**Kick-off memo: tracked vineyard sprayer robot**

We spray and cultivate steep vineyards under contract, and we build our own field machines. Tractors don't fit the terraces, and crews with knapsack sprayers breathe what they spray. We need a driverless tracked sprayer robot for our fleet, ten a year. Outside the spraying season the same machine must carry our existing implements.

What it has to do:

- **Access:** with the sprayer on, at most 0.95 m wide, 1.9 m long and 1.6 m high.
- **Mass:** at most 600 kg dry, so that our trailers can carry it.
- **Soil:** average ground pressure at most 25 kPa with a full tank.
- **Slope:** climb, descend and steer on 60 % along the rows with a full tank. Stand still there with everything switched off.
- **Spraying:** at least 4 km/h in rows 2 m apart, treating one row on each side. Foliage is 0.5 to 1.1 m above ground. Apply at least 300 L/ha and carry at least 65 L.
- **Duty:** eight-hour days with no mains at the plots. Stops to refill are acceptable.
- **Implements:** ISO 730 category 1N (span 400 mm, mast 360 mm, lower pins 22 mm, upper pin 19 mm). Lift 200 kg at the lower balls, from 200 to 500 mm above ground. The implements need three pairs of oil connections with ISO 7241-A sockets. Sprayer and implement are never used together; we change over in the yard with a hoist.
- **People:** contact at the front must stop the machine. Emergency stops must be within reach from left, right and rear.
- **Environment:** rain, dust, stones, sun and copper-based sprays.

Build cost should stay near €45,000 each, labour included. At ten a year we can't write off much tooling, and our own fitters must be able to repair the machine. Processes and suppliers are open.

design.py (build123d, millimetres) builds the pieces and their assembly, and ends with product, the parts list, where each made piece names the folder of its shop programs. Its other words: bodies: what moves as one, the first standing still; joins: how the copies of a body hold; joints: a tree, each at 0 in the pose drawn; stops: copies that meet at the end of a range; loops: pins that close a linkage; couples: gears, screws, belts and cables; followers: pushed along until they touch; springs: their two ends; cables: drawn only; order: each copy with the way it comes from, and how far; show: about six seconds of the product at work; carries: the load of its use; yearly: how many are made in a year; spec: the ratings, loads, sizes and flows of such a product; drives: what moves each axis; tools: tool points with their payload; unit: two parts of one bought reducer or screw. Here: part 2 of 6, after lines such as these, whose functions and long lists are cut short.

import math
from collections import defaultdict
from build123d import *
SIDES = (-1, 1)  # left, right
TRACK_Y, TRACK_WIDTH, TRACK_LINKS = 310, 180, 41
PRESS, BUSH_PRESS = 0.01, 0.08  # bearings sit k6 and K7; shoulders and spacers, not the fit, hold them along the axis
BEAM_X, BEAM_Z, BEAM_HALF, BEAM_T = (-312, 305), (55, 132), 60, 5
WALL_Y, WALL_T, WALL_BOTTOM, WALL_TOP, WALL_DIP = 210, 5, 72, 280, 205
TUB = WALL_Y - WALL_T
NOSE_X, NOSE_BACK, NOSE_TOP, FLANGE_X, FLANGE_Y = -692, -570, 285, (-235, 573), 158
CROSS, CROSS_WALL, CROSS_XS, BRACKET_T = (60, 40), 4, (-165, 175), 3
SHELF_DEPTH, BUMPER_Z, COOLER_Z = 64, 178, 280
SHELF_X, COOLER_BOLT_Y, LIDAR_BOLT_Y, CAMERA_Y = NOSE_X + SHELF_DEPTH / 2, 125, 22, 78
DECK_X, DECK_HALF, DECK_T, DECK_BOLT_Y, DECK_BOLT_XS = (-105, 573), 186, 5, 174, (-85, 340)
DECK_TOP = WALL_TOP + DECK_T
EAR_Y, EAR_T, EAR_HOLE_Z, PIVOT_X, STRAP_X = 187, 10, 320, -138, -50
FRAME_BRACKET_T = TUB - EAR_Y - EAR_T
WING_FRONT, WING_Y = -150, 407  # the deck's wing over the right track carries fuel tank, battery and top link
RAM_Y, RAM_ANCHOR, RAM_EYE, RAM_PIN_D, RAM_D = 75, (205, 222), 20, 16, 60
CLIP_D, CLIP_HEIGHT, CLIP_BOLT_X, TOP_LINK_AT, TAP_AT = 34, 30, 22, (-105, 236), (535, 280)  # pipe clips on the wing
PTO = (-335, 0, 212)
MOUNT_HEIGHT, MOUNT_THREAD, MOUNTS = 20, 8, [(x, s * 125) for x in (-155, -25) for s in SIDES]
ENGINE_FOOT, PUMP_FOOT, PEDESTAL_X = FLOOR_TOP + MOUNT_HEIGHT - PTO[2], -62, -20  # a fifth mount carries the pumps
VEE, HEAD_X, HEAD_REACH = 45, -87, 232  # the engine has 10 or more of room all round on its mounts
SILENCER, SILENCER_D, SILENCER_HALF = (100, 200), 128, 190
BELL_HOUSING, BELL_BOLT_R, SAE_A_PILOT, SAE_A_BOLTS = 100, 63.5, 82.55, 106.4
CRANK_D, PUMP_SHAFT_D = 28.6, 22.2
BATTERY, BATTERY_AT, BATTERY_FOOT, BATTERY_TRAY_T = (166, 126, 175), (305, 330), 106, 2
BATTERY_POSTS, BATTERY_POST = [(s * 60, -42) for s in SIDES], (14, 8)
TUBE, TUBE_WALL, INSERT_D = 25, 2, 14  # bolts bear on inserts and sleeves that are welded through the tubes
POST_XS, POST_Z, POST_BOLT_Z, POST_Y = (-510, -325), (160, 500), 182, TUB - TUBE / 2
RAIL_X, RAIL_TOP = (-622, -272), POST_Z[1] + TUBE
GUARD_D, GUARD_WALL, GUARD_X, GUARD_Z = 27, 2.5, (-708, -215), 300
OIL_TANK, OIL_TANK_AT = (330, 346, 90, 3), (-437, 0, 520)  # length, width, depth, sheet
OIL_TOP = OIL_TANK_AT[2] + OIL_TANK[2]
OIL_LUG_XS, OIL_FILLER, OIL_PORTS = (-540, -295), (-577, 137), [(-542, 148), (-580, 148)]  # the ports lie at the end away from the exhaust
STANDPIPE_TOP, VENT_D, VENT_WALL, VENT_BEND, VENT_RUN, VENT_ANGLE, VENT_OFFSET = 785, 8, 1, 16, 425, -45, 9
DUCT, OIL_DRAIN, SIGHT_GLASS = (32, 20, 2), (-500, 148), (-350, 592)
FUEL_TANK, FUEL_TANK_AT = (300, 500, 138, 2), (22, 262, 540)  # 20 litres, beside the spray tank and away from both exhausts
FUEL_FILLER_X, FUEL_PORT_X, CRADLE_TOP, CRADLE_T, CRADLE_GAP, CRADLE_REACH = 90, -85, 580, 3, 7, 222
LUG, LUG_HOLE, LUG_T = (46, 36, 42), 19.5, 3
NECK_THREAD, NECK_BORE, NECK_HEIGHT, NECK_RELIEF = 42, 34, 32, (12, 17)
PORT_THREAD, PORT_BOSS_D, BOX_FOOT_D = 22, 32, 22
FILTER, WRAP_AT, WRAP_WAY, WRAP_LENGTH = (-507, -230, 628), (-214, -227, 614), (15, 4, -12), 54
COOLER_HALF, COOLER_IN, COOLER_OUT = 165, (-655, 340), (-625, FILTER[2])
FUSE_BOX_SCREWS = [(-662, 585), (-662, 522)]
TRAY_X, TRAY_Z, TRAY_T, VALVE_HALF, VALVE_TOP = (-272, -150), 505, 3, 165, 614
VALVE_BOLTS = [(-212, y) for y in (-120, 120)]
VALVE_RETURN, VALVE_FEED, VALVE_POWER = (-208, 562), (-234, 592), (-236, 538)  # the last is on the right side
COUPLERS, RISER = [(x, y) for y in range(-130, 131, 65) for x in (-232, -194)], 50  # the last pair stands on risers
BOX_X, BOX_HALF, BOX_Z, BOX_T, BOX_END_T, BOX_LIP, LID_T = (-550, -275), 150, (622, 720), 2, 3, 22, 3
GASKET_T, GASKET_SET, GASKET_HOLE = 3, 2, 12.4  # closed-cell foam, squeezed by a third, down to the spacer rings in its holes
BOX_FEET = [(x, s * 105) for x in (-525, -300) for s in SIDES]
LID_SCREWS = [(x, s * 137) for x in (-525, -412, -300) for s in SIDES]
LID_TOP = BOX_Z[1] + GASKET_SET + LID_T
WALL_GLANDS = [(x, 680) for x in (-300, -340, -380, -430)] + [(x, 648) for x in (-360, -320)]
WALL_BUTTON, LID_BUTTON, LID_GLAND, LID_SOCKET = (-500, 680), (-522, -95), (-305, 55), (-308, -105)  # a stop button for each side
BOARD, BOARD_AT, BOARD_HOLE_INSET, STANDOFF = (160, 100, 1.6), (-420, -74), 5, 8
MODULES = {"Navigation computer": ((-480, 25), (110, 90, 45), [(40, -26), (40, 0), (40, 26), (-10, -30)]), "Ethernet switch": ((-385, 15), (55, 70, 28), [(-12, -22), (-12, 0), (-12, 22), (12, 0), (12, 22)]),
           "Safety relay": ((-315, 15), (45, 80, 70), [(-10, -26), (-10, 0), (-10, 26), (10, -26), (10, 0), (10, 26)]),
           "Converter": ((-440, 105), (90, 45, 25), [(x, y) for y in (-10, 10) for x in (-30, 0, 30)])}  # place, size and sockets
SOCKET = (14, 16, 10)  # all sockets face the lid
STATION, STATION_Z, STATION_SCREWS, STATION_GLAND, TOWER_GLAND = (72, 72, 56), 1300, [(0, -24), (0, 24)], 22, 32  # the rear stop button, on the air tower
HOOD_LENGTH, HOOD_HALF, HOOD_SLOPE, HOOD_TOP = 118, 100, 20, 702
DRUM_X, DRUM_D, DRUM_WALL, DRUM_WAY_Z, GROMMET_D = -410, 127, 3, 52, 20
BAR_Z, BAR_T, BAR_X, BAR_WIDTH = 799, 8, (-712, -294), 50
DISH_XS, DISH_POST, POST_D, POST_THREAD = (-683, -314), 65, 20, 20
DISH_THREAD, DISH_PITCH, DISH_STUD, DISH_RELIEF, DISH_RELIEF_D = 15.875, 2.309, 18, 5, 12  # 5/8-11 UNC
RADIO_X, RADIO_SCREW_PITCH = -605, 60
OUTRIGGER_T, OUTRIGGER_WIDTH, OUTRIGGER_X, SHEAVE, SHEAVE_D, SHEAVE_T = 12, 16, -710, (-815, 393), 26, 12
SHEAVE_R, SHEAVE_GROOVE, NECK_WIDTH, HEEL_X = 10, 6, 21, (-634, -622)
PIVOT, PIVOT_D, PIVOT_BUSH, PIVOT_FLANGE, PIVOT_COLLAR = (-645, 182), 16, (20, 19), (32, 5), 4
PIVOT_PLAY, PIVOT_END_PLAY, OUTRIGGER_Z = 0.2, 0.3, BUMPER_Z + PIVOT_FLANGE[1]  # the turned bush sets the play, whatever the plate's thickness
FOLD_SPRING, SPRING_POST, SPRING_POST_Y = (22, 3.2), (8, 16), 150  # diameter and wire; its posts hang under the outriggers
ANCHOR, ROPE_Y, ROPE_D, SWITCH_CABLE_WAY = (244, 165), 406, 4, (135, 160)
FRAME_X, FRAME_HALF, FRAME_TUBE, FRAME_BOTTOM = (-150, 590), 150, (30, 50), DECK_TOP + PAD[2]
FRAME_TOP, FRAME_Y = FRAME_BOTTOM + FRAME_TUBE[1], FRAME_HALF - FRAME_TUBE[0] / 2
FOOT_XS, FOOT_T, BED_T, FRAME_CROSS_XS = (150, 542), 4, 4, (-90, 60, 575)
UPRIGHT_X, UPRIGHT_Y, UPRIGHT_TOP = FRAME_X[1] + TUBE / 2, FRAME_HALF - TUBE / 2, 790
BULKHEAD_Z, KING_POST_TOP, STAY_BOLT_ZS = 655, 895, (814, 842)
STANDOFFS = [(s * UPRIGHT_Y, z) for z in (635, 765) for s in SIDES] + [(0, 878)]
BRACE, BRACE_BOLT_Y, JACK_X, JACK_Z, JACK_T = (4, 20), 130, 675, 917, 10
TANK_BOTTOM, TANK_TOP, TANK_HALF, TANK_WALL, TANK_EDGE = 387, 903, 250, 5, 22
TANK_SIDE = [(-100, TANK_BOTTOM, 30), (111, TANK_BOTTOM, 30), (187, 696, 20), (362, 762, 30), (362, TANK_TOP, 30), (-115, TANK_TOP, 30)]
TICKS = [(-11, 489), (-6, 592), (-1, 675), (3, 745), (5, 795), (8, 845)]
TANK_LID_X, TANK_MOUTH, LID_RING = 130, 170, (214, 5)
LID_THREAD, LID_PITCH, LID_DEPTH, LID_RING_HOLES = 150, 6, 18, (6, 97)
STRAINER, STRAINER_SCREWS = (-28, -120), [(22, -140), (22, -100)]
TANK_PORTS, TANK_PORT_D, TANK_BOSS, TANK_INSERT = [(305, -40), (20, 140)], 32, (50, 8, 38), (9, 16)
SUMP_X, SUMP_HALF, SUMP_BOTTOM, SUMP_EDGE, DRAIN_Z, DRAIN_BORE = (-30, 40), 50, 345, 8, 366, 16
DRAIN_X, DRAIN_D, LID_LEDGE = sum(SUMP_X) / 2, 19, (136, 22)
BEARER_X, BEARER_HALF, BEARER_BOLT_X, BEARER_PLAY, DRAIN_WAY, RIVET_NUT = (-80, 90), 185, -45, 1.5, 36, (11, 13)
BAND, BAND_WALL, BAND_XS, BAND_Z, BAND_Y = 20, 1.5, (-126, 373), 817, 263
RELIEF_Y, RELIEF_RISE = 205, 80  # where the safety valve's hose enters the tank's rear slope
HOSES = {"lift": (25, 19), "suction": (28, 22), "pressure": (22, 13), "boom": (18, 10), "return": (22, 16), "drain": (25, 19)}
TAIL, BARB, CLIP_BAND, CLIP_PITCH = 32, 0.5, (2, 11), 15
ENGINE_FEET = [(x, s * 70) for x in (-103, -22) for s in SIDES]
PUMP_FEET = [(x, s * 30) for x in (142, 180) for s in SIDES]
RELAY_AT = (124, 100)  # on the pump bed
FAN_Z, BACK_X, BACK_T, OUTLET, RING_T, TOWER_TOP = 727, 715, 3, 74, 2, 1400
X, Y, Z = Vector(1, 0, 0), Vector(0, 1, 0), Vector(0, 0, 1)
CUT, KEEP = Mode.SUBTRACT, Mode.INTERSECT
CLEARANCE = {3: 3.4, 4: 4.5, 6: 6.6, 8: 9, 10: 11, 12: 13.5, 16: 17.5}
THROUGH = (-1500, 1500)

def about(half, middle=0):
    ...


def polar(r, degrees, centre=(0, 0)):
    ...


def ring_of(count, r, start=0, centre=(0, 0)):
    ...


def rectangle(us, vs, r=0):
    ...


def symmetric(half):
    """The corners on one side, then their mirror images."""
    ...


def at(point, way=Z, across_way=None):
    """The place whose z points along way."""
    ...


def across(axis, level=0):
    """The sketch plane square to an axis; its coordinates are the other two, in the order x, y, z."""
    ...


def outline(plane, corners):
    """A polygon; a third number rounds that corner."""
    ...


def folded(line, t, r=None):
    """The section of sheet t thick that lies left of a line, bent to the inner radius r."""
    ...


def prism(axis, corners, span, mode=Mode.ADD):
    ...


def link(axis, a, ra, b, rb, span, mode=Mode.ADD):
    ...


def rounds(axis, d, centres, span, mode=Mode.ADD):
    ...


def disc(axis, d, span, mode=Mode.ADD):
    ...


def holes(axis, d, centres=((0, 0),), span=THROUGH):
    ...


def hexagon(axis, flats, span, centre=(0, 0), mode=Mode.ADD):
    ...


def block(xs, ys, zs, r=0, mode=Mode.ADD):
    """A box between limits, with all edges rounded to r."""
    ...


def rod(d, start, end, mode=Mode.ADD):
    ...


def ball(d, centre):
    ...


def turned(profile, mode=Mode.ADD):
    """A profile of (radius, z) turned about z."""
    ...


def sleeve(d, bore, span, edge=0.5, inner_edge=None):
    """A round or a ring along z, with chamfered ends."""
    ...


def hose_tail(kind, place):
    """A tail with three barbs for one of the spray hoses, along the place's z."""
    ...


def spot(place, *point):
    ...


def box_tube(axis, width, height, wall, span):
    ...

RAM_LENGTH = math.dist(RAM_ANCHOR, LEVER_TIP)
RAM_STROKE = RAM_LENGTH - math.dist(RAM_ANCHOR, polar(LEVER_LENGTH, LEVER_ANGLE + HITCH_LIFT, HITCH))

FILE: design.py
def make_ram_rod():
    with BuildPart() as part:
        disc("z", 20, (32 + RAM_STROKE - RAM_LENGTH, -14))
        rounds("y", 32, [(0, 0)], about(RAM_EYE / 2))
        block(about(8), about(8), (-20, 0))
        holes("y", RAM_PIN_D + 0.1)
    return part.part


def make_shoulder_screw(d, grip):
    """Its shoulder is the pivot; the end is M12."""
    with BuildPart() as part:
        turned([(0, 11), (d / 2 + 3, 11), (d / 2 + 4, 10), (d / 2 + 4, 0), (d / 2, 0), (d / 2, 0.2 - grip), (6, 0.2 - grip), (6, -grip - 19), (5, -grip - 20), (0, -grip - 20)])
        hexagon("z", 8, (5, 11), mode=CUT)
    return part.part


# Power pack: drawn about the crankshaft, at the engine's output face

BELL_HOLES = ring_of(4, BELL_BOLT_R, 45)
PISTON_PUMPS, PUMP_PORTS = (54, 162), (28, 74)
PUMP_X = PTO[0] + BELL_HOUSING
PUMP_HOLES, PUMP_SUPPORT = [(s * SAE_A_BOLTS / 2, 0) for s in SIDES], [(PEDESTAL_X - PUMP_X, 0)]
HEADS = [Pos(HEAD_X, 0, 0) * Rot(0, 0, turn) * Rot(VEE, 0, 0) for turn in (0, 180)]


def make_engine_block():
    with BuildPart() as cylinder:
        block(about(54), about(42), (60, HEAD_REACH), 6)
        for z in range(112, HEAD_REACH - 8, 14):
            prism("z", rectangle(about(62), about(50), 10), (z, z + 5))
        rounds("x", 44, [(0, 200)], about(70))  # inlet and exhaust ports
    with BuildPart() as part:
        prism("x", symmetric([(100, -95, 15), (100, 60, 30), (45, 110, 15)]), (-170, 0))
        block((-170, -8), about(145), (ENGINE_FOOT, -88), 4)
        with Locations(*HEADS):
            add(cylinder.part)
        rounds("x", 70, [(130, -35)], (-150, -40))  # starter
        rounds("y", 76, [(-75, -25)], (-168, -95))  # oil filter
        disc("x", SAE_A_PILOT, (0, 6))  # centres the bell housing
        holes("x", CRANK_D + 0.1, span=(-60, 6))
        holes("x", 10, BELL_HOLES, (-20, 0))
        holes("z", 8, MOUNTS, (ENGINE_FOOT, -88))
    return part.part


def make_rocker_cover():
    with BuildPart() as part:
        loft([outline(across("z", HEAD_REACH + z), rectangle(about(50 - inset), about(42 - inset), 12)) for z, inset in ((0, 0), (6, 0), (7, 5), (24, 11))], ruled=True)
        rounds("z", 10, [(a * 43, b * 35) for a in SIDES for b in SIDES], (HEAD_REACH + 6, HEAD_REACH + 12))
    return part.part


def make_cylinder_baffle():
    """Bright air guide under each head, drawn upright."""
    fins = 50 / math.sin(math.radians(VEE))
    with BuildPart() as part:
        prism("x", [(-130, 130 - fins), (-188, 86), (-188, 188 - fins)], about(60))
        rounds("y", 16, [(s * 38, 102) for s in SIDES], (-190, -188))
        for side in SIDES:
            hexagon("y", 10, (-194, -190), (side * 38, 102))
        rounds("y", 20, [(-6, 106)], (-194, -188))  # spark plug's cap
    return part.part


def make_engine_shroud():
    with BuildPart() as part:
        prism("x", symmetric([(110, -98, 40), (152, 10, 60), (168, 140, 30), (105, 215, 30)]), (-258, -170))
        fillet(part.faces().sort_by(Axis.X)[0].edges(), 14)
        block((-255, -70), about(105), (185, 282), 22)  # air cleaner
        block((-272, -256), (50, 130), (120, 185), 3)  # engine control unit
        rounds("x", 190, [(0, 5)], (-266, -258))  # flywheel screen
    return part.part


def make_silencer():
    (x, z), r = SILENCER, SILENCER_D / 2
    port = 200 * math.sin(math.radians(VEE))
    with BuildPart() as part:
        rounds("y", SILENCER_D, [SILENCER], about(SILENCER_HALF - 10))
        rounds("y", SILENCER_D - 36, [SILENCER], about(SILENCER_HALF))
        prism("y", folded([polar(r + 16, angle, SILENCER) for angle in (12, 45, 80, 117, 155)], 2, 10), about(SILENCER_HALF - 25))  # heat shield
        block(about(8, x), about(150), (z + r - 4, z + r + 10))
        rounds("y", 38, [(x - 4, z + 3)], (-290, 0))  # tailpipe
        holes("y", 33, [(x - 4, z + 3)], (-290, -120))
        for side in SIDES:
            knee = (15, side * port, port)
            rod(32, (HEAD_X + 70, side * port, port), knee)
            ball(33, knee)
            rod(32, knee, (x - 20, side * port, z - 15))
    return part.part


def keyed_shaft(d, span, key_span):
    """A shaft along x with its parallel key."""
    disc("x", d, span)
    block(key_span, about(d / 8), (0, d / 2 + 3))


def keyed_bore(d, span):
    holes("x", d, span=span)
    block(span, about(d / 8), (0, d / 2 + 3.2), mode=CUT)


def make_crankshaft():
    with BuildPart() as part:
        keyed_shaft(CRANK_D, (-59.5, 42), (14, 42))
    return part.part


def sectors(count, start, width, r):
    return [[(0, 0), polar(r, start + k * 360 / count), polar(r, start + width + k * 360 / count)] for k in range(count)]


def coupling_hub(bore, span, jaw_start):
    with BuildPart() as part:
        for jaw in sectors(3, jaw_start, 36, 40):
            prism("x", jaw, (42, 58))
        holes("x", 30)
        disc("x", 65, span)
        disc("x", 65, THROUGH, KEEP)
        keyed_bore(bore, span)
    return part.part


def make_engine_coupling():
    return coupling_hub(CRANK_D, (12, 42), 0)


def make_pump_coupling():
    return coupling_hub(PUMP_SHAFT_D, (58, 86), 60)


def make_coupling_spider():
    with BuildPart() as part:
        disc("x", 64, (42, 58))
        for jaw in sectors(6, 0, 36, 40):
            prism("x", jaw, (42, 58), CUT)
        disc("x", 30, (42, 58))
    return part.part


def make_bell_housing():
    with BuildPart() as part:
        disc("x", 156, (0, 12))
        disc("x", 100, (0, BELL_HOUSING))
        rounds("x", 28, PUMP_HOLES, (BELL_HOUSING - 24, BELL_HOUSING))
        holes("x", SAE_A_PILOT + 0.05)  # SAE A two-bolt face; the one bore takes the pilots of engine and pump
        holes("x", CLEARANCE[10], BELL_HOLES, (0, 12))
        holes("x", 10, PUMP_HOLES, (BELL_HOUSING - 20, BELL_HOUSING))
    return part.part


def make_pump_stack():
    with BuildPart() as part:
        disc("x", SAE_A_PILOT, (-6, 0))
        link("x", PUMP_HOLES[0], 14, (0, 0), 48, (0, 14))
        link("x", PUMP_HOLES[1], 14, (0, 0), 48, (0, 14))
        disc("x", 76, (14, 330))
        for x in PISTON_PUMPS:  # one piston pump for each track, with its two solenoids and ports
            block((x, x + 102), about(58), (PUMP_FOOT, 56), 12)
            rounds("y", 34, [(x + port, 28) for port in PUMP_PORTS], (-108, -50))
            rounds("y", 30, [(x + port, -30) for port in PUMP_PORTS], (-68, -50))
        block((268, 310), about(44), about(52), 14)  # gear sections for the outlets
        block((314, 345), about(40), about(46), 14)
        holes("x", CLEARANCE[10], PUMP_HOLES, (0, 14))
        holes("z", 8, PUMP_SUPPORT, (PUMP_FOOT, PUMP_FOOT + 17))
        holes("x", PUMP_SHAFT_D + 0.1, span=(-6, 45))
    return part.part


def make_pump_stack_shaft():
    with BuildPart() as part:
        keyed_shaft(PUMP_SHAFT_D, (-41, 44.5), (-41, -15))
    return part.part


def make_engine_mount():
    with BuildPart() as part:
        turned([(0, 0), (20, 0), (20, 3), (17, MOUNT_HEIGHT / 2), (20, MOUNT_HEIGHT - 3), (20, MOUNT_HEIGHT), (4, MOUNT_HEIGHT), (4, MOUNT_HEIGHT + 14), (0, MOUNT_HEIGHT + 14)])
        holes("z", 8, span=(0, MOUNT_THREAD))
    return part.part


def make_battery():
    length, width, height = BATTERY
    with BuildPart() as part:
        block(about(length / 2), about(width / 2), (0, height), 5)
        rounds("z", BATTERY_POST[0], BATTERY_POSTS, (height, height + BATTERY_POST[1]))
    return part.part


def make_battery_fuse():
    with BuildPart() as part:
        block((-36, 13), about(13), (0, 24), 3)
        holes("z", BATTERY_POST[0], span=(0, BATTERY_POST[1]))
    return part.part


def make_battery_pad():
    with BuildPart() as part:
        prism("z", rectangle(about(BATTERY[0] / 2 - 8), about(18)), (-GASKET_T, 0))
    return part.part


def make_battery_tray():
    half, t = BATTERY[1] / 2 + BATTERY_TRAY_T + 0.5, BATTERY_TRAY_T
    with BuildPart() as part:
        prism("x", folded(symmetric([(-half, 20), (-half, 0)]), t), about(BATTERY_FOOT + 14))
        holes("z", CLEARANCE[8], [(s * BATTERY_FOOT, 0) for s in SIDES])
    return part.part


def make_battery_clamp():
    half, t = BATTERY[0] / 2, BRACKET_T
    with BuildPart() as part:
        prism("y", folded(symmetric([(-BATTERY_FOOT - 14, 0), (-half, 0), (-half, BATTERY[2] + GASKET_SET)]), t), about(18))
        holes("z", CLEARANCE[8], [(s * BATTERY_FOOT, 0) for s in SIDES])
    return part.part


# Side frames, tanks, cooler and valves


def make_guard_tube():
    with BuildPart() as part:
        disc("x", GUARD_D, GUARD_X)
        holes("x", GUARD_D - 2 * GUARD_WALL)
    return part.part


def make_tube_plug():
    with BuildPart() as part:
        turned([(0, 3), (GUARD_D / 2 - 2, 3), (GUARD_D / 2, 1), (GUARD_D / 2, 0), (0, 0)])
        disc("z", GUARD_D - 2 * GUARD_WALL + 0.04, (-12, 0))
    return part.part


def make_frame_post():
    with BuildPart() as part:
        box_tube("z", TUBE, TUBE, TUBE_WALL, POST_Z)
        holes("y", INSERT_D, [(0, POST_BOLT_Z)])
    return part.part


def make_top_rail():
    with BuildPart() as part:
        box_tube("x", TUBE, TUBE, TUBE_WALL, RAIL_X)
        holes("z", INSERT_D, [(x, 0) for x in OIL_LUG_XS])
    return part.part


def make_tube_insert():
    with BuildPart() as part:
        sleeve(INSERT_D, 8, (-TUBE, 0))
    return part.part


def make_frame_bracket():
    with BuildPart() as part:
        prism("y", [(-132, -30, 3), (13, -30, 3), (13, 17, 3), (-103, 17, 6), (-132, -18, 3)], about(FRAME_BRACKET_T / 2))
        holes("y", CLEARANCE[10])
    return part.part


def tank_shell(length, width, depth, t):
    """Floor and sides of a welded tank."""
    prism("x", folded(symmetric([(-width / 2, depth), (-width / 2, 0)]), t), about(length / 2))
    prism("y", symmetric([(length / 2, 0), (length / 2, depth, 2 * t)]), about(width / 2), KEEP)


def tank_wrap(length, width, depth, t):
    """Top and ends of a welded tank, which go between the shell's sides."""
    prism("y", folded(symmetric([(length / 2, t), (length / 2, depth)]), t), about(width / 2 - t))
    prism("x", symmetric([(width / 2 - t, t, t), (width / 2 - t, depth)]), about(length / 2), KEEP)


def make_oil_tank_shell():
    with BuildPart() as part:
        tank_shell(*OIL_TANK)
        holes("z", 20, [(x - OIL_TANK_AT[0], y) for x, y in (*OIL_PORTS, OIL_DRAIN)])
        holes("y", 20, [(SIGHT_GLASS[0] - OIL_TANK_AT[0], SIGHT_GLASS[1] - OIL_TANK_AT[2])], (0, OIL_TANK[1]))
    return part.part


def make_oil_tank_wrap():
    with BuildPart() as part:
        tank_wrap(*OIL_TANK)
        holes("z", NECK_BORE - 4, [(OIL_FILLER[0] - OIL_TANK_AT[0], OIL_FILLER[1])])
    return part.part


def make_suction_duct():
    """Lies over the suction port and draws from the middle of the floor, under 50 or more of oil on a slope of 60 %."""
    (width, height, t), side = DUCT, OIL_TANK[1] / 2 - OIL_TANK[3]
    with BuildPart() as part:
        prism("y", folded(symmetric([(width / 2, 0), (width / 2, height)]), t), (0, side))
        prism("x", [(0, 0), (side, 0, OIL_TANK[3]), (side, height), (0, height)], THROUGH, KEEP)
    return part.part


VENT_LINE = [(VENT_RUN - VENT_OFFSET, 0, OIL_TOP - OIL_TANK[3] - VENT_D / 2), (-VENT_OFFSET, 0, OIL_TOP - OIL_TANK[3] - VENT_D / 2), (-VENT_OFFSET, 0, STANDPIPE_TOP - 8)]


def make_vent_pipe():
    """Runs under the tank's top from the far corner, and up inside the standpipe."""
    with BuildPart() as part:
        with BuildLine() as path:
            FilletPolyline(*VENT_LINE, radius=VENT_BEND)
        with BuildSketch(Plane(origin=VENT_LINE[-1], z_dir=Z)):
            Circle(VENT_D / 2)
            Circle(VENT_D / 2 - VENT_WALL, mode=CUT)
        sweep(path=path.line)
    return part.part


def make_fuel_tank_shell():
    with BuildPart() as part:
        tank_shell(*FUEL_TANK)
        holes("y", NECK_BORE, [(FUEL_FILLER_X - FUEL_TANK_AT[0], FUEL_TANK[2] / 2)], (-FUEL_TANK[1], 0))
        holes("y", 16, [(FUEL_PORT_X - FUEL_TANK_AT[0], FUEL_TANK[2] / 2)], (-FUEL_TANK[1], 0))
    return part.part


def make_fuel_tank_wrap():
    with BuildPart() as part:
        tank_wrap(*FUEL_TANK)
    return part.part


FUEL_Y, FUEL_TOP = FUEL_TANK_AT[1] + FUEL_TANK[2] / 2, FUEL_TANK_AT[2] + FUEL_TANK[1] / 2


def make_fuel_cradle():
    """The tank hangs in it by two lugs. Its side guards the tank, and its front wall is a heat shield with air behind it."""
    half, t, outer, top = FUEL_TANK[0] / 2 + CRADLE_GAP, CRADLE_T, WING_Y - CRADLE_T, CRADLE_TOP - 15
    with BuildPart() as part:
        prism("z", folded([(-half, CRADLE_REACH), (-half, outer), (half, outer), (half, FUEL_TANK_AT[1])], t), (DECK_TOP, top))
        for side in SIDES:
            tab = [(side * half, top), (side * half, CRADLE_TOP), (side * (half + 32), CRADLE_TOP)]
            prism("y", folded(tab[::-side], t), about(35, FUEL_Y))
        holes("z", CLEARANCE[8], [(s * (FUEL_TANK[0] / 2 + LUG_HOLE), FUEL_Y) for s in SIDES])
        holes("y", 30, [(STRAP_X - FUEL_TANK_AT[0], EAR_HOLE_Z)])  # lets a socket reach the strap's bolt
    return part.part


def make_fuel_pick_up():
    """Its valve is shut while the engine has no run signal, so a split hose cannot siphon."""
    with BuildPart() as part:
        port_stud()
        disc("z", 8, (-FUEL_TANK[1] - 8, 0))
        block(about(14), about(14), (11, 34), 2)
        disc("z", 26, (34, 58))
        rod(8, (0, 0, 22), (-30, 0, 22))
    return part.part


def make_tank_lug():
    width, depth, height = LUG
    with BuildPart() as part:
        prism("y", folded(symmetric([(-width / 2, height), (-width / 2, 0)]), LUG_T), (-LUG_HOLE, depth - LUG_HOLE))
        holes("z", CLEARANCE[8])
    return part.part


def neck(length):
    with BuildPart() as part:
        sleeve(NECK_THREAD, NECK_BORE, (NECK_HEIGHT - length, NECK_HEIGHT), 1)
        turned(rectangle((NECK_THREAD / 2 - 1.5, NECK_THREAD), NECK_RELIEF), CUT)
    return part.part


def make_filler_neck():
    return neck(NECK_HEIGHT)


def make_standpipe():
    """Lifts the oil tank's cap clear of the control box and the cooler."""
    return neck(STANDPIPE_TOP - OIL_TOP)


def make_filler_cap():
    with BuildPart() as part:
        turned([(0, 8), (22, 8), (25, 5), (25, -13), (NECK_THREAD / 2, -13), (NECK_THREAD / 2, 0), (0, 0)])
        holes("z", 6, ring_of(10, 26.5))
    return part.part


def make_port_boss():
    with BuildPart() as part:
        sleeve(PORT_BOSS_D, PORT_THREAD, (0, 16))
    return part.part


def make_box_foot():
    with BuildPart() as part:
        sleeve(BOX_FOOT_D, 6, (0, BOX_Z[0] - OIL_TOP))
    return part.part


def make_filter_bracket():
    with BuildPart() as part:
        prism("x", folded([(0, 17), (0, OIL_TOP - FILTER[2]), (50, OIL_TOP - FILTER[2])], BRACKET_T), about(36))
        holes("y", CLEARANCE[8], [(s * 21, 2) for s in SIDES], (0, 3))
    return part.part


def make_filter_head():
    with BuildPart() as part:
        block(about(47), about(25), (-18, 14), 4)
        disc("z", 44, (10, 19))
        rounds("y", 12, [(0, -12)], (-34, -20))  # clogging switch
        for side in SIDES:
            holes("x", PORT_THREAD, span=sorted((side * 47, side * 31)))
            holes("y", 8, [(s * 21, 2) for s in SIDES], sorted((side * 25, side * 10)))
    return part.part


def make_filter_can():
    with BuildPart() as part:
        turned([(0, 19), (49, 19), (49, 25), (47.5, 26), (47.5, 147, 12), (0, 155)])
    return part.part


def port_stud(d=PORT_THREAD, flats=27):
    """The threaded end and hexagon of a hydraulic fitting, along z."""
    disc("z", d, (-13, 0))
    hexagon("z", flats, (0, 11))


def make_sight_glass():
    with BuildPart() as part:
        port_stud()
        holes("z", 17, span=(8, 11))
    return part.part


def make_oil_drain_valve():
    """It opens when a drain hose is screwed on in place of its cap."""
    with BuildPart() as part:
        port_stud()
        sleeve(25, 0, (10, 26), 1)
    return part.part


def make_spiral_wrap():
    """Guards the filter's hose where it passes the valve tray."""
    pitch, band, t = 19, 17, 1.5
    r = 14 + t / 2
    with BuildPart() as part:
        with BuildLine() as coil:
            Helix(pitch, WRAP_LENGTH - band, r, center=(0, 0, band / 2))
        with BuildSketch(Plane.XZ):
            with Locations((r, band / 2)):
                Rectangle(t, band)
        sweep(path=coil.line, is_frenet=True)
    return part.part


def make_hose_end():
    with BuildPart() as part:
        port_stud()
        disc("z", 22, (11, 42))
        hexagon("z", 32, (17, 33))
        sleeve(35, 0, (40, 82), 1.5)
        holes("z", 14)
    return part.part


ELBOW_REACH, ELBOW_LEG, SWIVEL_THREAD = FILTER[0] - 47 - COOLER_OUT[0], 44, 14


def make_filter_elbow():
    with BuildPart() as part:
        port_stud()
        disc("z", 24, (11, ELBOW_REACH))
        hexagon("z", 32, (22, 40))
        ball(40, (0, 0, ELBOW_REACH))
        rod(26, (0, 0, ELBOW_REACH), (ELBOW_LEG, 0, ELBOW_REACH))
        hexagon("x", 30, (24, ELBOW_LEG), (0, ELBOW_REACH))  # swivel nut
        holes("x", PORT_THREAD, [(0, ELBOW_REACH)], (ELBOW_LEG - SWIVEL_THREAD, ELBOW_LEG))
        holes("x", 15, [(0, ELBOW_REACH)], (0, ELBOW_LEG))
        holes("z", 14, span=(-13, ELBOW_REACH + 6))
    return part.part


NIPPLE_LENGTH = -COOLER_HALF - FILTER[1] - ELBOW_LEG + SWIVEL_THREAD


def make_cooler_nipple():
    with BuildPart() as part:
        port_stud()
        disc("z", PORT_THREAD, (11, NIPPLE_LENGTH))
        holes("z", 15)
    return part.part


def make_hose_elbow(thread, ferrule, reach, length):
    with BuildPart() as part:
        port_stud(thread, thread + 4)
        disc("z", 0.7 * ferrule, (11, reach))
        hexagon("z", ferrule - 3, (reach - 42, reach - 24))
        ball(0.9 * ferrule, (0, 0, reach))
        rod(0.75 * ferrule, (0, 0, reach), (length, 0, reach))
        rod(ferrule, (0.5 * length, 0, reach), (length, 0, reach))
    return part.part


RETURN_ELBOW, FEED_ELBOW, POWER_ELBOW = (PORT_THREAD, 34, 78, 82), (14, 21, 110, 78), (18, 26, 56, 78)  # thread, ferrule, reach, length


def make_oil_cooler():
    with BuildPart() as part:
        block((-688, -632), about(COOLER_HALF), (COOLER_Z, 362), 5)  # bottom header
        block((-688, -606), about(COOLER_HALF), (OIL_TOP - 2, 648), 3)  # top header
        block((-682, -640), about(COOLER_HALF - 4), (360, OIL_TOP))
        for side in SIDES:
            block((-688, -632), (side * (COOLER_HALF - 16), side * COOLER_HALF), (350, OIL_TOP + 4))
        for z in range(372, 600, 16):
            block((-687, -680), about(COOLER_HALF - 10), (z, z + 5))
        rounds("x", 235, [(0, 482)], (-712, -680))  # the fan draws through the core and blows forward, away from the engine's intake
        for r in range(104, 30, -14):
            holes("x", 2 * r + 8, [(0, 482)], (-712, -706))
            rounds("x", 2 * r, [(0, 482)], (-712, -706))
        holes("z", 8, [(SHELF_X, s * COOLER_BOLT_Y) for s in SIDES], (COOLER_Z, COOLER_Z + 16))
        holes("y", PORT_THREAD, [COOLER_IN, COOLER_OUT], (-COOLER_HALF, 16 - COOLER_HALF))
        holes("y", 6, FUSE_BOX_SCREWS, (-COOLER_HALF, 14 - COOLER_HALF))
    return part.part


def make_fuse_box():
    with BuildPart() as part:
        block((-692, -630), (-70, 0), (452, 598), 5)
        block((-672, -660), (-76, -68), (538, 574), 2)  # isolator handle
        rounds("y", 13, [(-645, 545), (-645, 566)], (-74, -68))
        holes("y", CLEARANCE[6], FUSE_BOX_SCREWS)
    return part.part


def make_valve_tray():
    half = VALVE_HALF + TRAY_T + 4
    with BuildPart() as part:
        prism("x", folded(symmetric([(-half, VALVE_TOP), (-half, TRAY_Z)]), TRAY_T), TRAY_X)
        holes("z", CLEARANCE[8], VALVE_BOLTS)
        holes("y", 36, [VALVE_RETURN], (-half, 0))
        holes("y", 24, [VALVE_FEED], (-half, 0))
        holes("y", 28, [VALVE_POWER], (0, half))
    return part.part


def make_valve_bank():
    bottom = TRAY_Z + TRAY_T
    with BuildPart() as part:
        block((-256, -176), about(VALVE_HALF), (bottom, VALVE_TOP - 8), 3)
        for y in sorted({y for _, y in COUPLERS}):  # one section with two coils for each pair of outlets
            block((-258, -172), about(29, y), (bottom + 6, VALVE_TOP), 3)
            rounds("x", 34, [(y, 540), (y, 582)], (-176, -156))
        holes("z", 18, COUPLERS, (VALVE_TOP - 15, VALVE_TOP))
        holes("z", 8, VALVE_BOLTS, (bottom, bottom + 16))
        holes("y", PORT_THREAD, [VALVE_RETURN], (-VALVE_HALF, 16 - VALVE_HALF))
        holes("y", FEED_ELBOW[0], [VALVE_FEED], (-VALVE_HALF, 16 - VALVE_HALF))
        holes("y", POWER_ELBOW[0], [VALVE_POWER], (VALVE_HALF - 16, VALVE_HALF))
    return part.part


def make_valve_driver():
    """Switches the outlets' coils on orders from the CAN bus."""
    with BuildPart() as part:
        block((-172, -150), (10, 155), (VALVE_TOP - 13, VALVE_TOP + 34), 3)
    return part.part


def make_coupler_riser():
    with BuildPart() as part:
        port_stud(18, 22)
        disc("z", 22, (11, RISER))
        holes("z", 18, span=(RISER - 15, RISER))
        holes("z", 10)
    return part.part


def make_quick_coupler():
    """ISO 7241-A socket."""
    with BuildPart() as part:
        port_stud(18, 22)
        turned([(0, 11), (11, 11), (11, 22), (14, 24), (14, 46), (16, 47), (16, 52), (14.5, 53), (14.5, 59), (16, 60), (16, 66), (13, 70), (0, 70)])
    return part.part


def make_dust_cap():
    with BuildPart() as part:
        turned([(0, 70), (14, 70), (14, 76), (6, 78), (5, 92), (0, 94)])
    return part.part


# Control box, aerials and sensors

BOARD_HOLES = [(a * (BOARD[0] / 2 - BOARD_HOLE_INSET), b * (BOARD[1] / 2 - BOARD_HOLE_INSET)) for a in SIDES for b in SIDES]
BOARD_POSTS = [(BOARD_AT[0] + x, BOARD_AT[1] + y) for x, y in BOARD_HOLES]


def module_holes(size, place=(0, 0)):
    return [(place[0] + s * size[0] / 3, place[1]) for s in SIDES]


MODULE_SCREWS = [hole for place, size, _ in MODULES.values() for hole in module_holes(size, place)]

def make_control_box():
    (front, rear), (bottom, top) = BOX_X, BOX_Z
    with BuildPart() as part:
        prism("x", folded(symmetric([(BOX_LIP - BOX_HALF, top), (-BOX_HALF, top), (-BOX_HALF, bottom)]), BOX_T), (front + BOX_END_T, rear - BOX_END_T))
        holes("z", CLEARANCE[6], BOX_FEET, (bottom, bottom + BOX_T))
        holes("z", CLEARANCE[4], MODULE_SCREWS, (bottom, bottom + BOX_T))
        holes("z", 4.2, BOARD_POSTS, (bottom, bottom + BOX_T))
        holes("z", 8.75, LID_SCREWS, (top - BOX_T, top))
        holes("y", 20.5, WALL_GLANDS, (0, BOX_HALF))
        holes("y", 22.5, [WALL_BUTTON], (0, BOX_HALF))
    return part.part


def make_box_end():
    """Welded on all round, flush with the lips, so the gasket's seat is unbroken."""
    with BuildPart() as part:
        prism("x", rectangle(about(BOX_HALF), BOX_Z, 2 * BOX_T), about(BOX_END_T / 2))
    return part.part


def make_lid_gasket():
    with BuildPart() as part:
        prism("z", rectangle(BOX_X, about(BOX_HALF), 3), (-GASKET_T, 0))
        prism("z", rectangle((BOX_X[0] + 10, BOX_X[1] - 10), about(BOX_HALF - BOX_LIP), 5), THROUGH, CUT)
        holes("z", GASKET_HOLE, LID_SCREWS)
    return part.part


def make_box_lid():
    with BuildPart() as part:
        prism("z", rectangle(BOX_X, about(BOX_HALF), 3), (0, LID_T))
        holes("z", CLEARANCE[6], LID_SCREWS)
        holes("z", 20.5, [LID_GLAND, LID_SOCKET])
        holes("z", 22.5, [LID_BUTTON])
    return part.part


def make_hood():
    """Drawn along its slope, from the upper edge."""
    rear = polar(46, -90 - HOOD_SLOPE, (0, -2 * BOX_T))
    with BuildPart() as part:
        prism("x", folded(symmetric([(HOOD_HALF, -60), (HOOD_HALF, 0)]), BOX_T), (-HOOD_LENGTH, 0))
        prism("y", [(0, 0), (-HOOD_LENGTH, 0), (-HOOD_LENGTH, -12), rear, (0, -2 * BOX_T)], THROUGH, KEEP)
    return part.part


def make_drum():
    with BuildPart() as part:
        disc("z", DRUM_D, (0, BAR_Z - LID_TOP))
        holes("z", DRUM_D - 2 * DRUM_WALL)
        holes("x", GROMMET_D, [(0, DRUM_WAY_Z)])
        holes("x", CLEARANCE[8], [(0, 7)], (0, DRUM_D))  # lets the rain out
    return part.part


def make_aerial_bar():
    with BuildPart() as part:
        prism("z", rectangle(BAR_X, about(BAR_WIDTH / 2), 8), (0, BAR_T))
        rounds("z", DRUM_D + 6, [(DRUM_X, 0)], (0, BAR_T))
        holes("z", 70, [(DRUM_X, 0)])
        holes("z", CLEARANCE[8], [(x, 0) for x in DISH_XS])
        holes("z", CLEARANCE[6], [(RADIO_X + s * RADIO_SCREW_PITCH / 2, 0) for s in SIDES])
    return part.part


def make_dish_post():
    r, relief, top = DISH_THREAD / 2, DISH_POST + DISH_RELIEF, DISH_POST + DISH_STUD
    with BuildPart() as part:
        sleeve(POST_D, 0, (0, DISH_POST))
        disc("z", DISH_RELIEF_D, (DISH_POST, relief))
        turned([(0, relief), (r, relief), (r, top - 1.5), (r - 1.5, top), (0, top)])
        holes("z", 8, span=(0, POST_THREAD))
    return part.part


def make_dish_base():
    with BuildPart() as part:
        turned([(0, 0), (19, 0), (21, 9, 10), (45, 26, 30), (69, 33), (69, 38), (0, 38)])
        holes("z", DISH_THREAD, span=(0, 22))
    return part.part


def make_dish_dome():
    with BuildPart() as part:
        turned([(0, 38), (70, 38), (70, 45, 5), (40, 58, 90), (0, 62)])
    return part.part


def make_radio():
    with BuildPart() as part:
        block(about(56), about(45), (-54, 0), 4)
        rounds("x", 20, [(-20, -28), (20, -28)], (50, 74))
        for x, side, tip in ((-52, -1, (-50, 55)), (27, -1, (10, 200)), (48, 1, (70, 135))):  # whip aerials
            rod(10, (x, side * 40, -20), (x, side * 53, -20))
            ball(13, (x, side * 53, -20))
            rod(8, (x, side * 53, -20), (tip[0], side * 53, tip[1]))
        holes("z", 6, [(s * RADIO_SCREW_PITCH / 2, 0) for s in SIDES], (-12, 0))
    return part.part


def make_drive_board():
    with BuildPart() as part:
        prism("z", rectangle(about(BOARD[0] / 2), about(BOARD[1] / 2), 3), (0, BOARD[2]))
        holes("z", 3.2, BOARD_HOLES)
    return part.part


def make_module(name):
    size = length, width, height = MODULES[name][1]
    with BuildPart() as part:
        block(about(length / 2), about(width / 2), (0, height - 4), 2)
        for k in range(-2, 3):  # fins or terminals
            block(about(length / 2 - 4), about(width / 24, k * width / 6), (height - 5, height))
        for x, y in MODULES[name][2]:
            block(about(SOCKET[0] / 2, x), about(SOCKET[1] / 2, y), (height - SOCKET[2], height), mode=CUT)
        holes("z", 4, module_holes(size), (0, 9))
    return part.part


def make_gland():
    with BuildPart() as part:
        disc("z", 20, (-10, 0))
        hexagon("z", 24, (0, 5))
        turned([(0, 5), (12, 5), (12, 19), (9, 25), (0, 25)])
        holes("z", 13)
    return part.part


def make_service_socket():
    with BuildPart() as part:
        turned([(0, -10), (10, -10), (10, 0), (13, 0), (13, 7), (11, 8), (13.5, 12), (12, 34, 5), (0, 34)])
    return part.part


def make_grommet():
    r, half = GROMMET_D / 2, WALL_T / 2
    with BuildPart() as part:
        turned([(7, -half - 2), (r + 1, -half - 2), (r + 1.5, -half), (r, -half), (r, half), (r + 1.5, half), (r + 1, half + 2), (7, half + 2)])
    return part.part


def make_stop_button():
    with BuildPart() as part:
        turned([(0, -38), (11, -38), (11, 0), (15, 0), (15, 10), (10, 12), (10, 20), (20, 20), (20, 30, 6), (0, 33)])
    return part.part


def make_stop_station():
    with BuildPart() as part:
        block(about(STATION[0] / 2), about(STATION[1] / 2), (0, STATION[2]), 4)
        rounds("z", 20, [(STATION_GLAND, 0)], (-18, 0))  # gland in its back
        holes("z", 6, STATION_SCREWS, (0, 12))
    return part.part


def make_station_button():
    with BuildPart() as part:
        turned([(0, 0), (15, 0), (15, 10), (10, 12), (10, 20), (20, 20), (20, 30, 6), (0, 33)])
    return part.part


def make_lidar():
    with BuildPart() as part:
        block(about(30), about(32), (0, 48), 5)
        turned([(0, 48), (28, 48), (24, 76), (27, 77), (27, 83, 3), (0, 83)])
        holes("z", 6, [(0, s * LIDAR_BOLT_Y) for s in SIDES], (0, 12))
    return part.part


def make_camera():
    with BuildPart() as part:
        block((-18, 24), about(20), (0, 40), 4)
        rounds("x", 26, [(0, 21)], (-30, -15))
        holes("z", 6, span=(0, 12))
    return part.part


# Safety wire


OUTRIGGER_FOLD = math.degrees(math.atan2(TUB - PIVOT[1], PIVOT[0] - NOSE_X))  # its neck stops on the wall's nose
PIVOT_GRIP = PIVOT_BUSH[1] + PIVOT_END_PLAY + PIVOT_COLLAR


def make_outrigger():
    """The spring pulls its inner lug, and holds its heel against the wall."""
    (front, rear), (x, y), half, neck_y = about(OUTRIGGER_WIDTH / 2, OUTRIGGER_X), SHEAVE, OUTRIGGER_WIDTH / 2, PIVOT[1] - NECK_WIDTH
    with BuildPart() as part:
        prism("z", [(HEEL_X[1], neck_y, 15), (HEEL_X[1], TUB, 2), (HEEL_X[0], TUB, 2), (PIVOT[0] - 18, TUB - 5, 12), (PIVOT[0] - 24, PIVOT[1], 4), (rear, PIVOT[1], 3), (rear, y + half, 24),
                    (x - 10, y + half, 7), (x - 10, y - half, 7), (front, y - half, 8), (front, SPRING_POST_Y - 9, 6), (rear, SPRING_POST_Y - 9, 6), (rear, neck_y, 6)], about(OUTRIGGER_T / 2))
        holes("z", PIVOT_BUSH[0], [PIVOT])
        holes("z", 6, [SHEAVE, (OUTRIGGER_X, SPRING_POST_Y)])
    return part.part


def make_pivot_post():
    """Bolted tight on the shelf; its collar keeps the bush down."""
    with BuildPart() as part:
        sleeve(PIVOT_D - PIVOT_PLAY, CLEARANCE[8], (0, PIVOT_GRIP))
        sleeve(PIVOT_FLANGE[0], CLEARANCE[8] + 3, (PIVOT_GRIP - PIVOT_COLLAR, PIVOT_GRIP))
    return part.part


def make_pivot_bush():
    """Pressed into the outrigger, it stands 2 proud of the plate."""
    with BuildPart() as part:
        sleeve(PIVOT_BUSH[0] + BUSH_PRESS, PIVOT_D, (0, PIVOT_BUSH[1]))
        sleeve(PIVOT_FLANGE[0], PIVOT_D + 2, (0, PIVOT_FLANGE[1]))
    return part.part


def make_spring_post():
    """A shoulder screw; the spring's eye passes over its head."""
    d, length = SPRING_POST
    with BuildPart() as part:
        turned([(0, 5.5), (6, 5.5), (6.5, 5), (6.5, 0), (d / 2, 0), (d / 2, -length), (3, -length), (3, -length - 10.5), (2.5, -length - 11), (0, -length - 11)])
        hexagon("z", 4, (2, 5.5), mode=CUT)
    return part.part


SPRING_REACH, SPRING_Z = SPRING_POST_Y + SPRING_POST[0] / 2, OUTRIGGER_Z - SPRING_POST[1] + FOLD_SPRING[1] / 2


def make_fold_spring():
    """Drawn along y, with an eye round each post."""
    (d, wire), eye = FOLD_SPRING, SPRING_REACH - FOLD_SPRING[0] / 2 + FOLD_SPRING[1]
    with BuildPart() as part:
        disc("y", d, about(eye - 5))
        holes("y", d - 2 * wire)
        with Locations(*[(0, s * eye, 0) for s in SIDES]):
            Torus((d - wire) / 2, wire / 2)
    return part.part


def make_rope_guide():
    with BuildPart() as part:
        sleeve(SHEAVE_D, CLEARANCE[6], (0, SHEAVE_T))
        turned(rectangle((SHEAVE_R, SHEAVE_D), about(SHEAVE_GROOVE / 2, SHEAVE_T / 2)), CUT)  # the wire stands proud of its flanges
    return part.part


def make_rope_lug():
    with BuildPart() as part:
        prism("y", symmetric([(12, 94 - ANCHOR[1]), (12, 13, 9)]), about(EAR_T / 2))
        holes("y", 8)
    return part.part


ROPE_REACH, SWITCH_HEIGHT = ROPE_Y - TRACK_Y - BEAM_HALF - EAR_T, 35


def make_rope_eye():
    with BuildPart() as part:
        turned([(0, -EAR_T), (4, -EAR_T), (4, 0), (8, 0), (8, 5), (4, 7), (4, ROPE_REACH + 3), (0, ROPE_REACH + 3)])
        with Locations((-14, 0, ROPE_REACH)):
            Torus(11, 3)
        rod(7, (-24, 0, ROPE_REACH), (-46, 0, ROPE_REACH))
    return part.part


def make_rope_ferrule():
    with BuildPart() as part:
        rod(14, (-46, 0, ROPE_REACH), (-68, 0, ROPE_REACH))
    return part.part


def make_rope_switch():
    with BuildPart() as part:
        block((-95, 18), about(19), (0, SWITCH_HEIGHT), 4)
        rod(12, (-90, 0, ROPE_REACH), (-120, 0, ROPE_REACH))
        holes("z", CLEARANCE[8])
    return part.part


# Sprayer frame


def make_sprayer_rail():
    with BuildPart() as part:
        box_tube("x", *FRAME_TUBE, TUBE_WALL, FRAME_X)
        holes("z", RIVET_NUT[0], [(BEARER_BOLT_X, 0)])
    return part.part


def make_sprayer_cross_tube():
    with BuildPart() as part:
        box_tube("y", *FRAME_TUBE, TUBE_WALL, about(FRAME_HALF - FRAME_TUBE[0]))
        holes("z", CLEARANCE[8], [(0, s * (FRAME_HALF - FRAME_TUBE[0] - 14)) for s in SIDES])  # vents for the zinc bath
    return part.part


def make_engine_bed():
    with BuildPart() as part:
        prism("z", rectangle((-150, 20), about(FRAME_HALF - FRAME_TUBE[0])), (0, BED_T))
        holes("z", CLEARANCE[8], ENGINE_FEET)
    return part.part


def make_pump_bed():
    with BuildPart() as part:
        prism("z", rectangle((110, 215), about(FRAME_Y), 4), (0, BED_T))
        holes("z", CLEARANCE[8], PUMP_FEET + [RELAY_AT])
    return part.part


def foot(half, top_half, height):
    reach = DECK_BOLT_Y - FRAME_HALF
    with BuildPart() as part:
        prism("x", folded([(0, height), (0, 0), (reach + 13, 0)], FOOT_T), about(half))
        prism("y", symmetric([(half, 0), (half, 4 * FOOT_T), (top_half, height, 3)]), THROUGH, KEEP)
        holes("z", CLEARANCE[8], [(0, reach)])
    return part.part


def make_front_foot():
    return foot(56, 43, 60)


def make_rear_foot():
    return foot(20, 16, 32)


def make_upright():
    with BuildPart() as part:
        box_tube("z", TUBE, TUBE, TUBE_WALL, (FRAME_BOTTOM, UPRIGHT_TOP))
        holes("x", INSERT_D, [(0, z) for y, z in STANDOFFS if y > 0])
        holes("y", CLEARANCE[8], [(0, FRAME_BOTTOM + 14), (0, UPRIGHT_TOP - 10)])  # drains for the zinc bath
    return part.part


def make_king_post():
    with BuildPart() as part:
        box_tube("z", TUBE, TUBE, TUBE_WALL, (BULKHEAD_Z, KING_POST_TOP))
        holes("x", INSERT_D, STANDOFFS[-1:])
        holes("y", INSERT_D, [(0, z) for z in STAY_BOLT_ZS])
    return part.part


def make_crush_sleeve():
    with BuildPart() as part:
        disc("z", INSERT_D, about(TUBE / 2))
        holes("z", CLEARANCE[8])
    return part.part


def make_bulkhead():
    top = BAND_Z + 14
    with BuildPart() as part:
        prism("x", [(-FRAME_HALF, BULKHEAD_Z, 3), (FRAME_HALF, BULKHEAD_Z, 3), (FRAME_HALF, top, 8), (BRACE_BOLT_Y - 25, top, 8), (BRACE_BOLT_Y - 65, UPRIGHT_TOP, 8), (-FRAME_HALF, UPRIGHT_TOP, 3)], (-BACK_T, 0))
        holes("x", CLEARANCE[8], STANDOFFS[2:4] + [(BRACE_BOLT_Y, BAND_Z)])
    return part.part


def make_standoff():
    length = BACK_X - UPRIGHT_X - TUBE / 2
    with BuildPart() as part:
        sleeve(POST_D, 0, (0, length))
        holes("z", 8, span=(0, POST_THREAD))
        holes("z", 8, span=(length - POST_THREAD, length))
    return part.part


# Spray tank and its fittings

LID_RING_SCREWS = ring_of(*LID_RING_HOLES, 0, (TANK_LID_X, 0))
LID_RING_TOP = TANK_TOP + GASKET_SET + LID_RING[1]
TANK_SLOPE = Vector(TANK_SIDE[2][0] - TANK_SIDE[1][0], 0, TANK_SIDE[2][1] - TANK_BOTTOM).normalized()
RELIEF_PORT = at(Vector(TANK_SIDE[1][0], RELIEF_Y, TANK_BOTTOM) + RELIEF_RISE * TANK_SLOPE, Y.cross(TANK_SLOPE))


def tank_body(inset=0):
    with BuildPart() as part:
        with BuildSketch(Plane.XZ) as side:
            add(outline(Plane.XY, TANK_SIDE))
            if inset:
                offset(amount=-inset)
        extrude(side.sketch, TANK_HALF - inset, both=True)
        ends = part.faces().sort_by(Axis.Y)
        fillet(ends[0].edges() + ends[-1].edges(), TANK_EDGE - inset)
        block((SUMP_X[0] + inset, SUMP_X[1] - inset), about(SUMP_HALF - inset), (SUMP_BOTTOM + inset, TANK_BOTTOM + 40), SUMP_EDGE - inset)  # the sump also locates the tank in its bearer
        floor = part.faces().filter_by(Axis.Z).sort_by_distance((SUMP_X[1] + 20, 0, TANK_BOTTOM + inset))[0]
        fillet(floor.inner_wires()[0].edges(), BEARER_PLAY + 0.8 * inset)
    return part.part


def tank_skin():
    with BuildPart() as part:
        add(tank_body())
        for x, z in TICKS:  # level marks
            block(about(17, x), (-TANK_HALF, 0.7 - TANK_HALF), about(1.5, z), mode=CUT)
    return part.part


def make_spray_tank():
    top = (TANK_TOP - 2 * TANK_WALL, TANK_TOP)
    with BuildPart() as part:
        add(tank_skin())
        add(tank_body(TANK_WALL), mode=CUT)
        holes("z", TANK_MOUTH, [(TANK_LID_X, 0)], top)
        holes("z", TANK_BOSS[2], TANK_PORTS, top)
        holes("z", TANK_INSERT[0], LID_RING_SCREWS + STRAINER_SCREWS, top)
        holes("y", DRAIN_D, [(DRAIN_X, DRAIN_Z)], (0, SUMP_HALF))
        rod(DRAIN_D, spot(RELIEF_PORT, 0, 0, 1), spot(RELIEF_PORT, 0, 0, -2 * TANK_WALL), CUT)
    return part.part


WINDOW_X, WINDOW_Y = SUMP_X[1] - DRAIN_X + BEARER_PLAY, SUMP_HALF + BEARER_PLAY


def make_tank_bearer():
    """Its window holds the sump, and lets the drain hose out to the right."""
    top = TANK_BOTTOM - FRAME_TOP
    with BuildPart() as part:
        block(BEARER_X, about(BEARER_HALF), (0, top))
        prism("z", rectangle(about(WINDOW_X, DRAIN_X), about(WINDOW_Y), SUMP_EDGE), THROUGH, CUT)
        block(about(DRAIN_WAY / 2, DRAIN_X), (0, BEARER_HALF), THROUGH, mode=CUT)
        with Locations(*[(BEARER_BOLT_X, s * FRAME_Y, top) for s in SIDES]):
            CounterSinkHole(CLEARANCE[8] / 2, 9, counter_sink_angle=90)
    return part.part


def make_lid_ring():
    with BuildPart() as part:
        disc("z", LID_RING[0], (-LID_RING[1], 0))
        disc("z", TANK_MOUTH - 2, (-LID_LEDGE[1] - 3, 0))
        holes("z", LID_THREAD, span=(-LID_LEDGE[1], 0))
        holes("z", LID_LEDGE[0])
        holes("z", CLEARANCE[6], ring_of(*LID_RING_HOLES))
    return part.part


def make_filling_sieve():
    """Hangs on the lid ring's ledge."""
    r = LID_LEDGE[0] / 2 - 1
    with BuildPart() as part:
        turned([(r + 4, 0), (r + 4, 3), (r - 1.5, 3), (r - 9.5, -98.5), (0, -98.5), (0, -100), (r - 8, -100), (r, 0)])
    return part.part


def make_tank_insert():
    """Closed at its end."""
    d, length = TANK_INSERT
    with BuildPart() as part:
        disc("z", 12, (0, GASKET_SET))
        disc("z", d, (-length, 0))
        holes("z", 6, span=(2 - length, GASKET_SET))
    return part.part


def make_tank_boss():
    d, height, pilot = TANK_BOSS
    with BuildPart() as part:
        disc("z", d, (0, height))
        disc("z", pilot, (-TANK_WALL - 3, 0))
        holes("z", TANK_PORT_D)
    return part.part


DRAIN_TAIL, TAP_TAIL = Pos(0, 0, 5), at((-14, 0, 0), -X, -Y)


def make_drain_tail():
    with BuildPart() as part:
        disc("z", 26, (0, 5))
        disc("z", DRAIN_D, (-TANK_WALL, 0))
        hose_tail("drain", DRAIN_TAIL)
        holes("z", DRAIN_BORE)
    return part.part


def make_drain_tap():
    """It is unclipped and held over a can to empty the tank."""
    with BuildPart() as part:
        disc("x", CLIP_D, (-14, 34))
        disc("x", DRAIN_D, (34, 58))
        hose_tail("drain", TAP_TAIL)
        rounds("z", 12, [(20, 0)], (0, 26))
        block((14, 26), (-6, 40), (26, 31), 2)  # lever, shut
    return part.part


def make_hose_clip(d):
    with BuildPart() as part:
        disc("z", d + 1.6, CLIP_BAND)
        block(about(8), (d / 2, d / 2 + 7), CLIP_BAND, 1)
        holes("z", d)
    return part.part


def make_hose_tie():
    d = HOSES["suction"][0]
    with BuildPart() as part:
        disc("z", d + 2.4, about(2.4))
        block(about(4), (d / 2, d / 2 + 6), about(3.5), 1)
        holes("z", d)
    return part.part


def make_ring_gasket():
    with BuildPart() as part:
        disc("z", LID_RING[0], (-GASKET_T, 0))
        holes("z", TANK_MOUTH)
        holes("z", GASKET_HOLE, ring_of(*LID_RING_HOLES))
    return part.part


def make_tank_lid():
    r = LID_THREAD / 2
    with BuildPart() as part:
        turned([(0, 9), (80, 9, 3), (86, 0), (r, 0), (r, -LID_DEPTH), (r - 10, -LID_DEPTH), (r - 10, 4), (0, 4)])
        block(about(60), about(6), (8, 15), 2)  # grip
    return part.part


CONNECTOR_KNEE = (0, 0, 20)
CONNECTOR_TAILS, RETURN_TAIL, LANCE = [at(CONNECTOR_KNEE, Z - X, X + Z) * Pos(0, 0, 10), at((0, 0, -16), -Z)], at((14, 0, CONNECTOR_KNEE[2]), X), TANK_TOP + TANK_BOSS[1] - TANK_BOTTOM - 20
STRAINER_INLET, STRAINER_OUTLET = at((14, 56, 40), (9, 0, 26), Y) * Pos(0, 0, 16), at((18, -58, 40), X)


def make_tank_connector():
    with BuildPart() as part:
        disc("z", TANK_PORT_D, (-16, 0))
        hexagon("z", 42, (0, 7))
        rod(22, (0, 0, 0), CONNECTOR_KNEE)
        rod(21, CONNECTOR_KNEE, CONNECTOR_TAILS[0].position)
        ball(24, CONNECTOR_KNEE)
        for place in CONNECTOR_TAILS:
            hose_tail("lift", place)
        for d, place in zip((15, 16), CONNECTOR_TAILS):
            rod(d, CONNECTOR_KNEE, spot(place, 0, 0, TAIL), CUT)
    return part.part


def make_return_connector():
    """Its open lance takes the pump's whole flow down to the tank's floor, and stirs it, at under 0.5 bar."""
    with BuildPart() as part:
        disc("z", TANK_PORT_D, (-16, 0))
        hexagon("z", 42, (0, 7))
        disc("z", 20, (-LANCE, 31))
        rod(18, CONNECTOR_KNEE, RETURN_TAIL.position)
        hose_tail("return", RETURN_TAIL)
        holes("z", 15, span=(-LANCE, 28))
        rod(12, CONNECTOR_KNEE, spot(RETURN_TAIL, 0, 0, TAIL), CUT)
    return part.part


def make_strainer():
    with BuildPart() as part:
        turned([(0, 18), (33, 18), (33, 24), (27, 26), (29, 62), (33, 64), (33, 96), (26, 100), (19, 152, 4), (0, 152)])
        rounds("z", 30, [(12, 0)], (0, 20))
        prism("z", rectangle((-6, 60), about(30), 8), (0, 5))
        rod(30, (0, 0, 40), (0, -58, 40))  # outlet elbow
        ball(33, (0, -58, 40))
        rod(32, (0, -58, 40), STRAINER_OUTLET.position)
        hose_tail("suction", STRAINER_OUTLET)
        rod(30, (0, 0, 40), (14, 56, 40))  # inlet elbow
        ball(33, (14, 56, 40))
        rod(30, (14, 56, 40), STRAINER_INLET.position)
        hose_tail("lift", STRAINER_INLET)
        holes("z", CLEARANCE[6], [(x - STRAINER[0], y - STRAINER[1]) for x, y in STRAINER_SCREWS])
    return part.part


STRAP_LINE = [(EAR_Y + EAR_T, EAR_HOLE_Z - 14), (EAR_Y + EAR_T, EAR_HOLE_Z + 20, 4), (TANK_HALF, TANK_BOTTOM + 13, TANK_EDGE), (TANK_HALF, TANK_TOP, TANK_EDGE)]


def make_tank_strap():
    with BuildPart() as part:
        prism("x", folded(symmetric([(-y, *rest) for y, *rest in STRAP_LINE]), 2), about(12.5))
        holes("y", CLEARANCE[10], [(0, EAR_HOLE_Z)])
    return part.part


def make_ratchet():
    """Drawn along the strap, on its outer face."""
    with BuildPart() as part:
        prism("x", [(-26, 0), (26, 0), (34, 10, 3), (0, 24, 10), (-26, 18, 6)], about(16))
        block(about(12), (-30, -4), (6, 30), mode=CUT)
        rounds("x", 12, [(-14, 12)], about(19))
    return part.part


def make_band_side():
    with BuildPart() as part:
        box_tube("x", BAND, BAND, BAND_WALL, (BAND_XS[0] - BAND / 2 - 3, BAND_XS[1] + BAND / 2 + 3))
        holes("y", CLEARANCE[8], [(x, 0) for x in BAND_XS])  # drains for the zinc bath
    return part.part


def make_band_end():
    with BuildPart() as part:
        box_tube("y", BAND, BAND, BAND_WALL, about(BAND_Y - BAND / 2))
    return part.part


STAY_Y = (-TUBE / 2 - 5, -TUBE / 2)
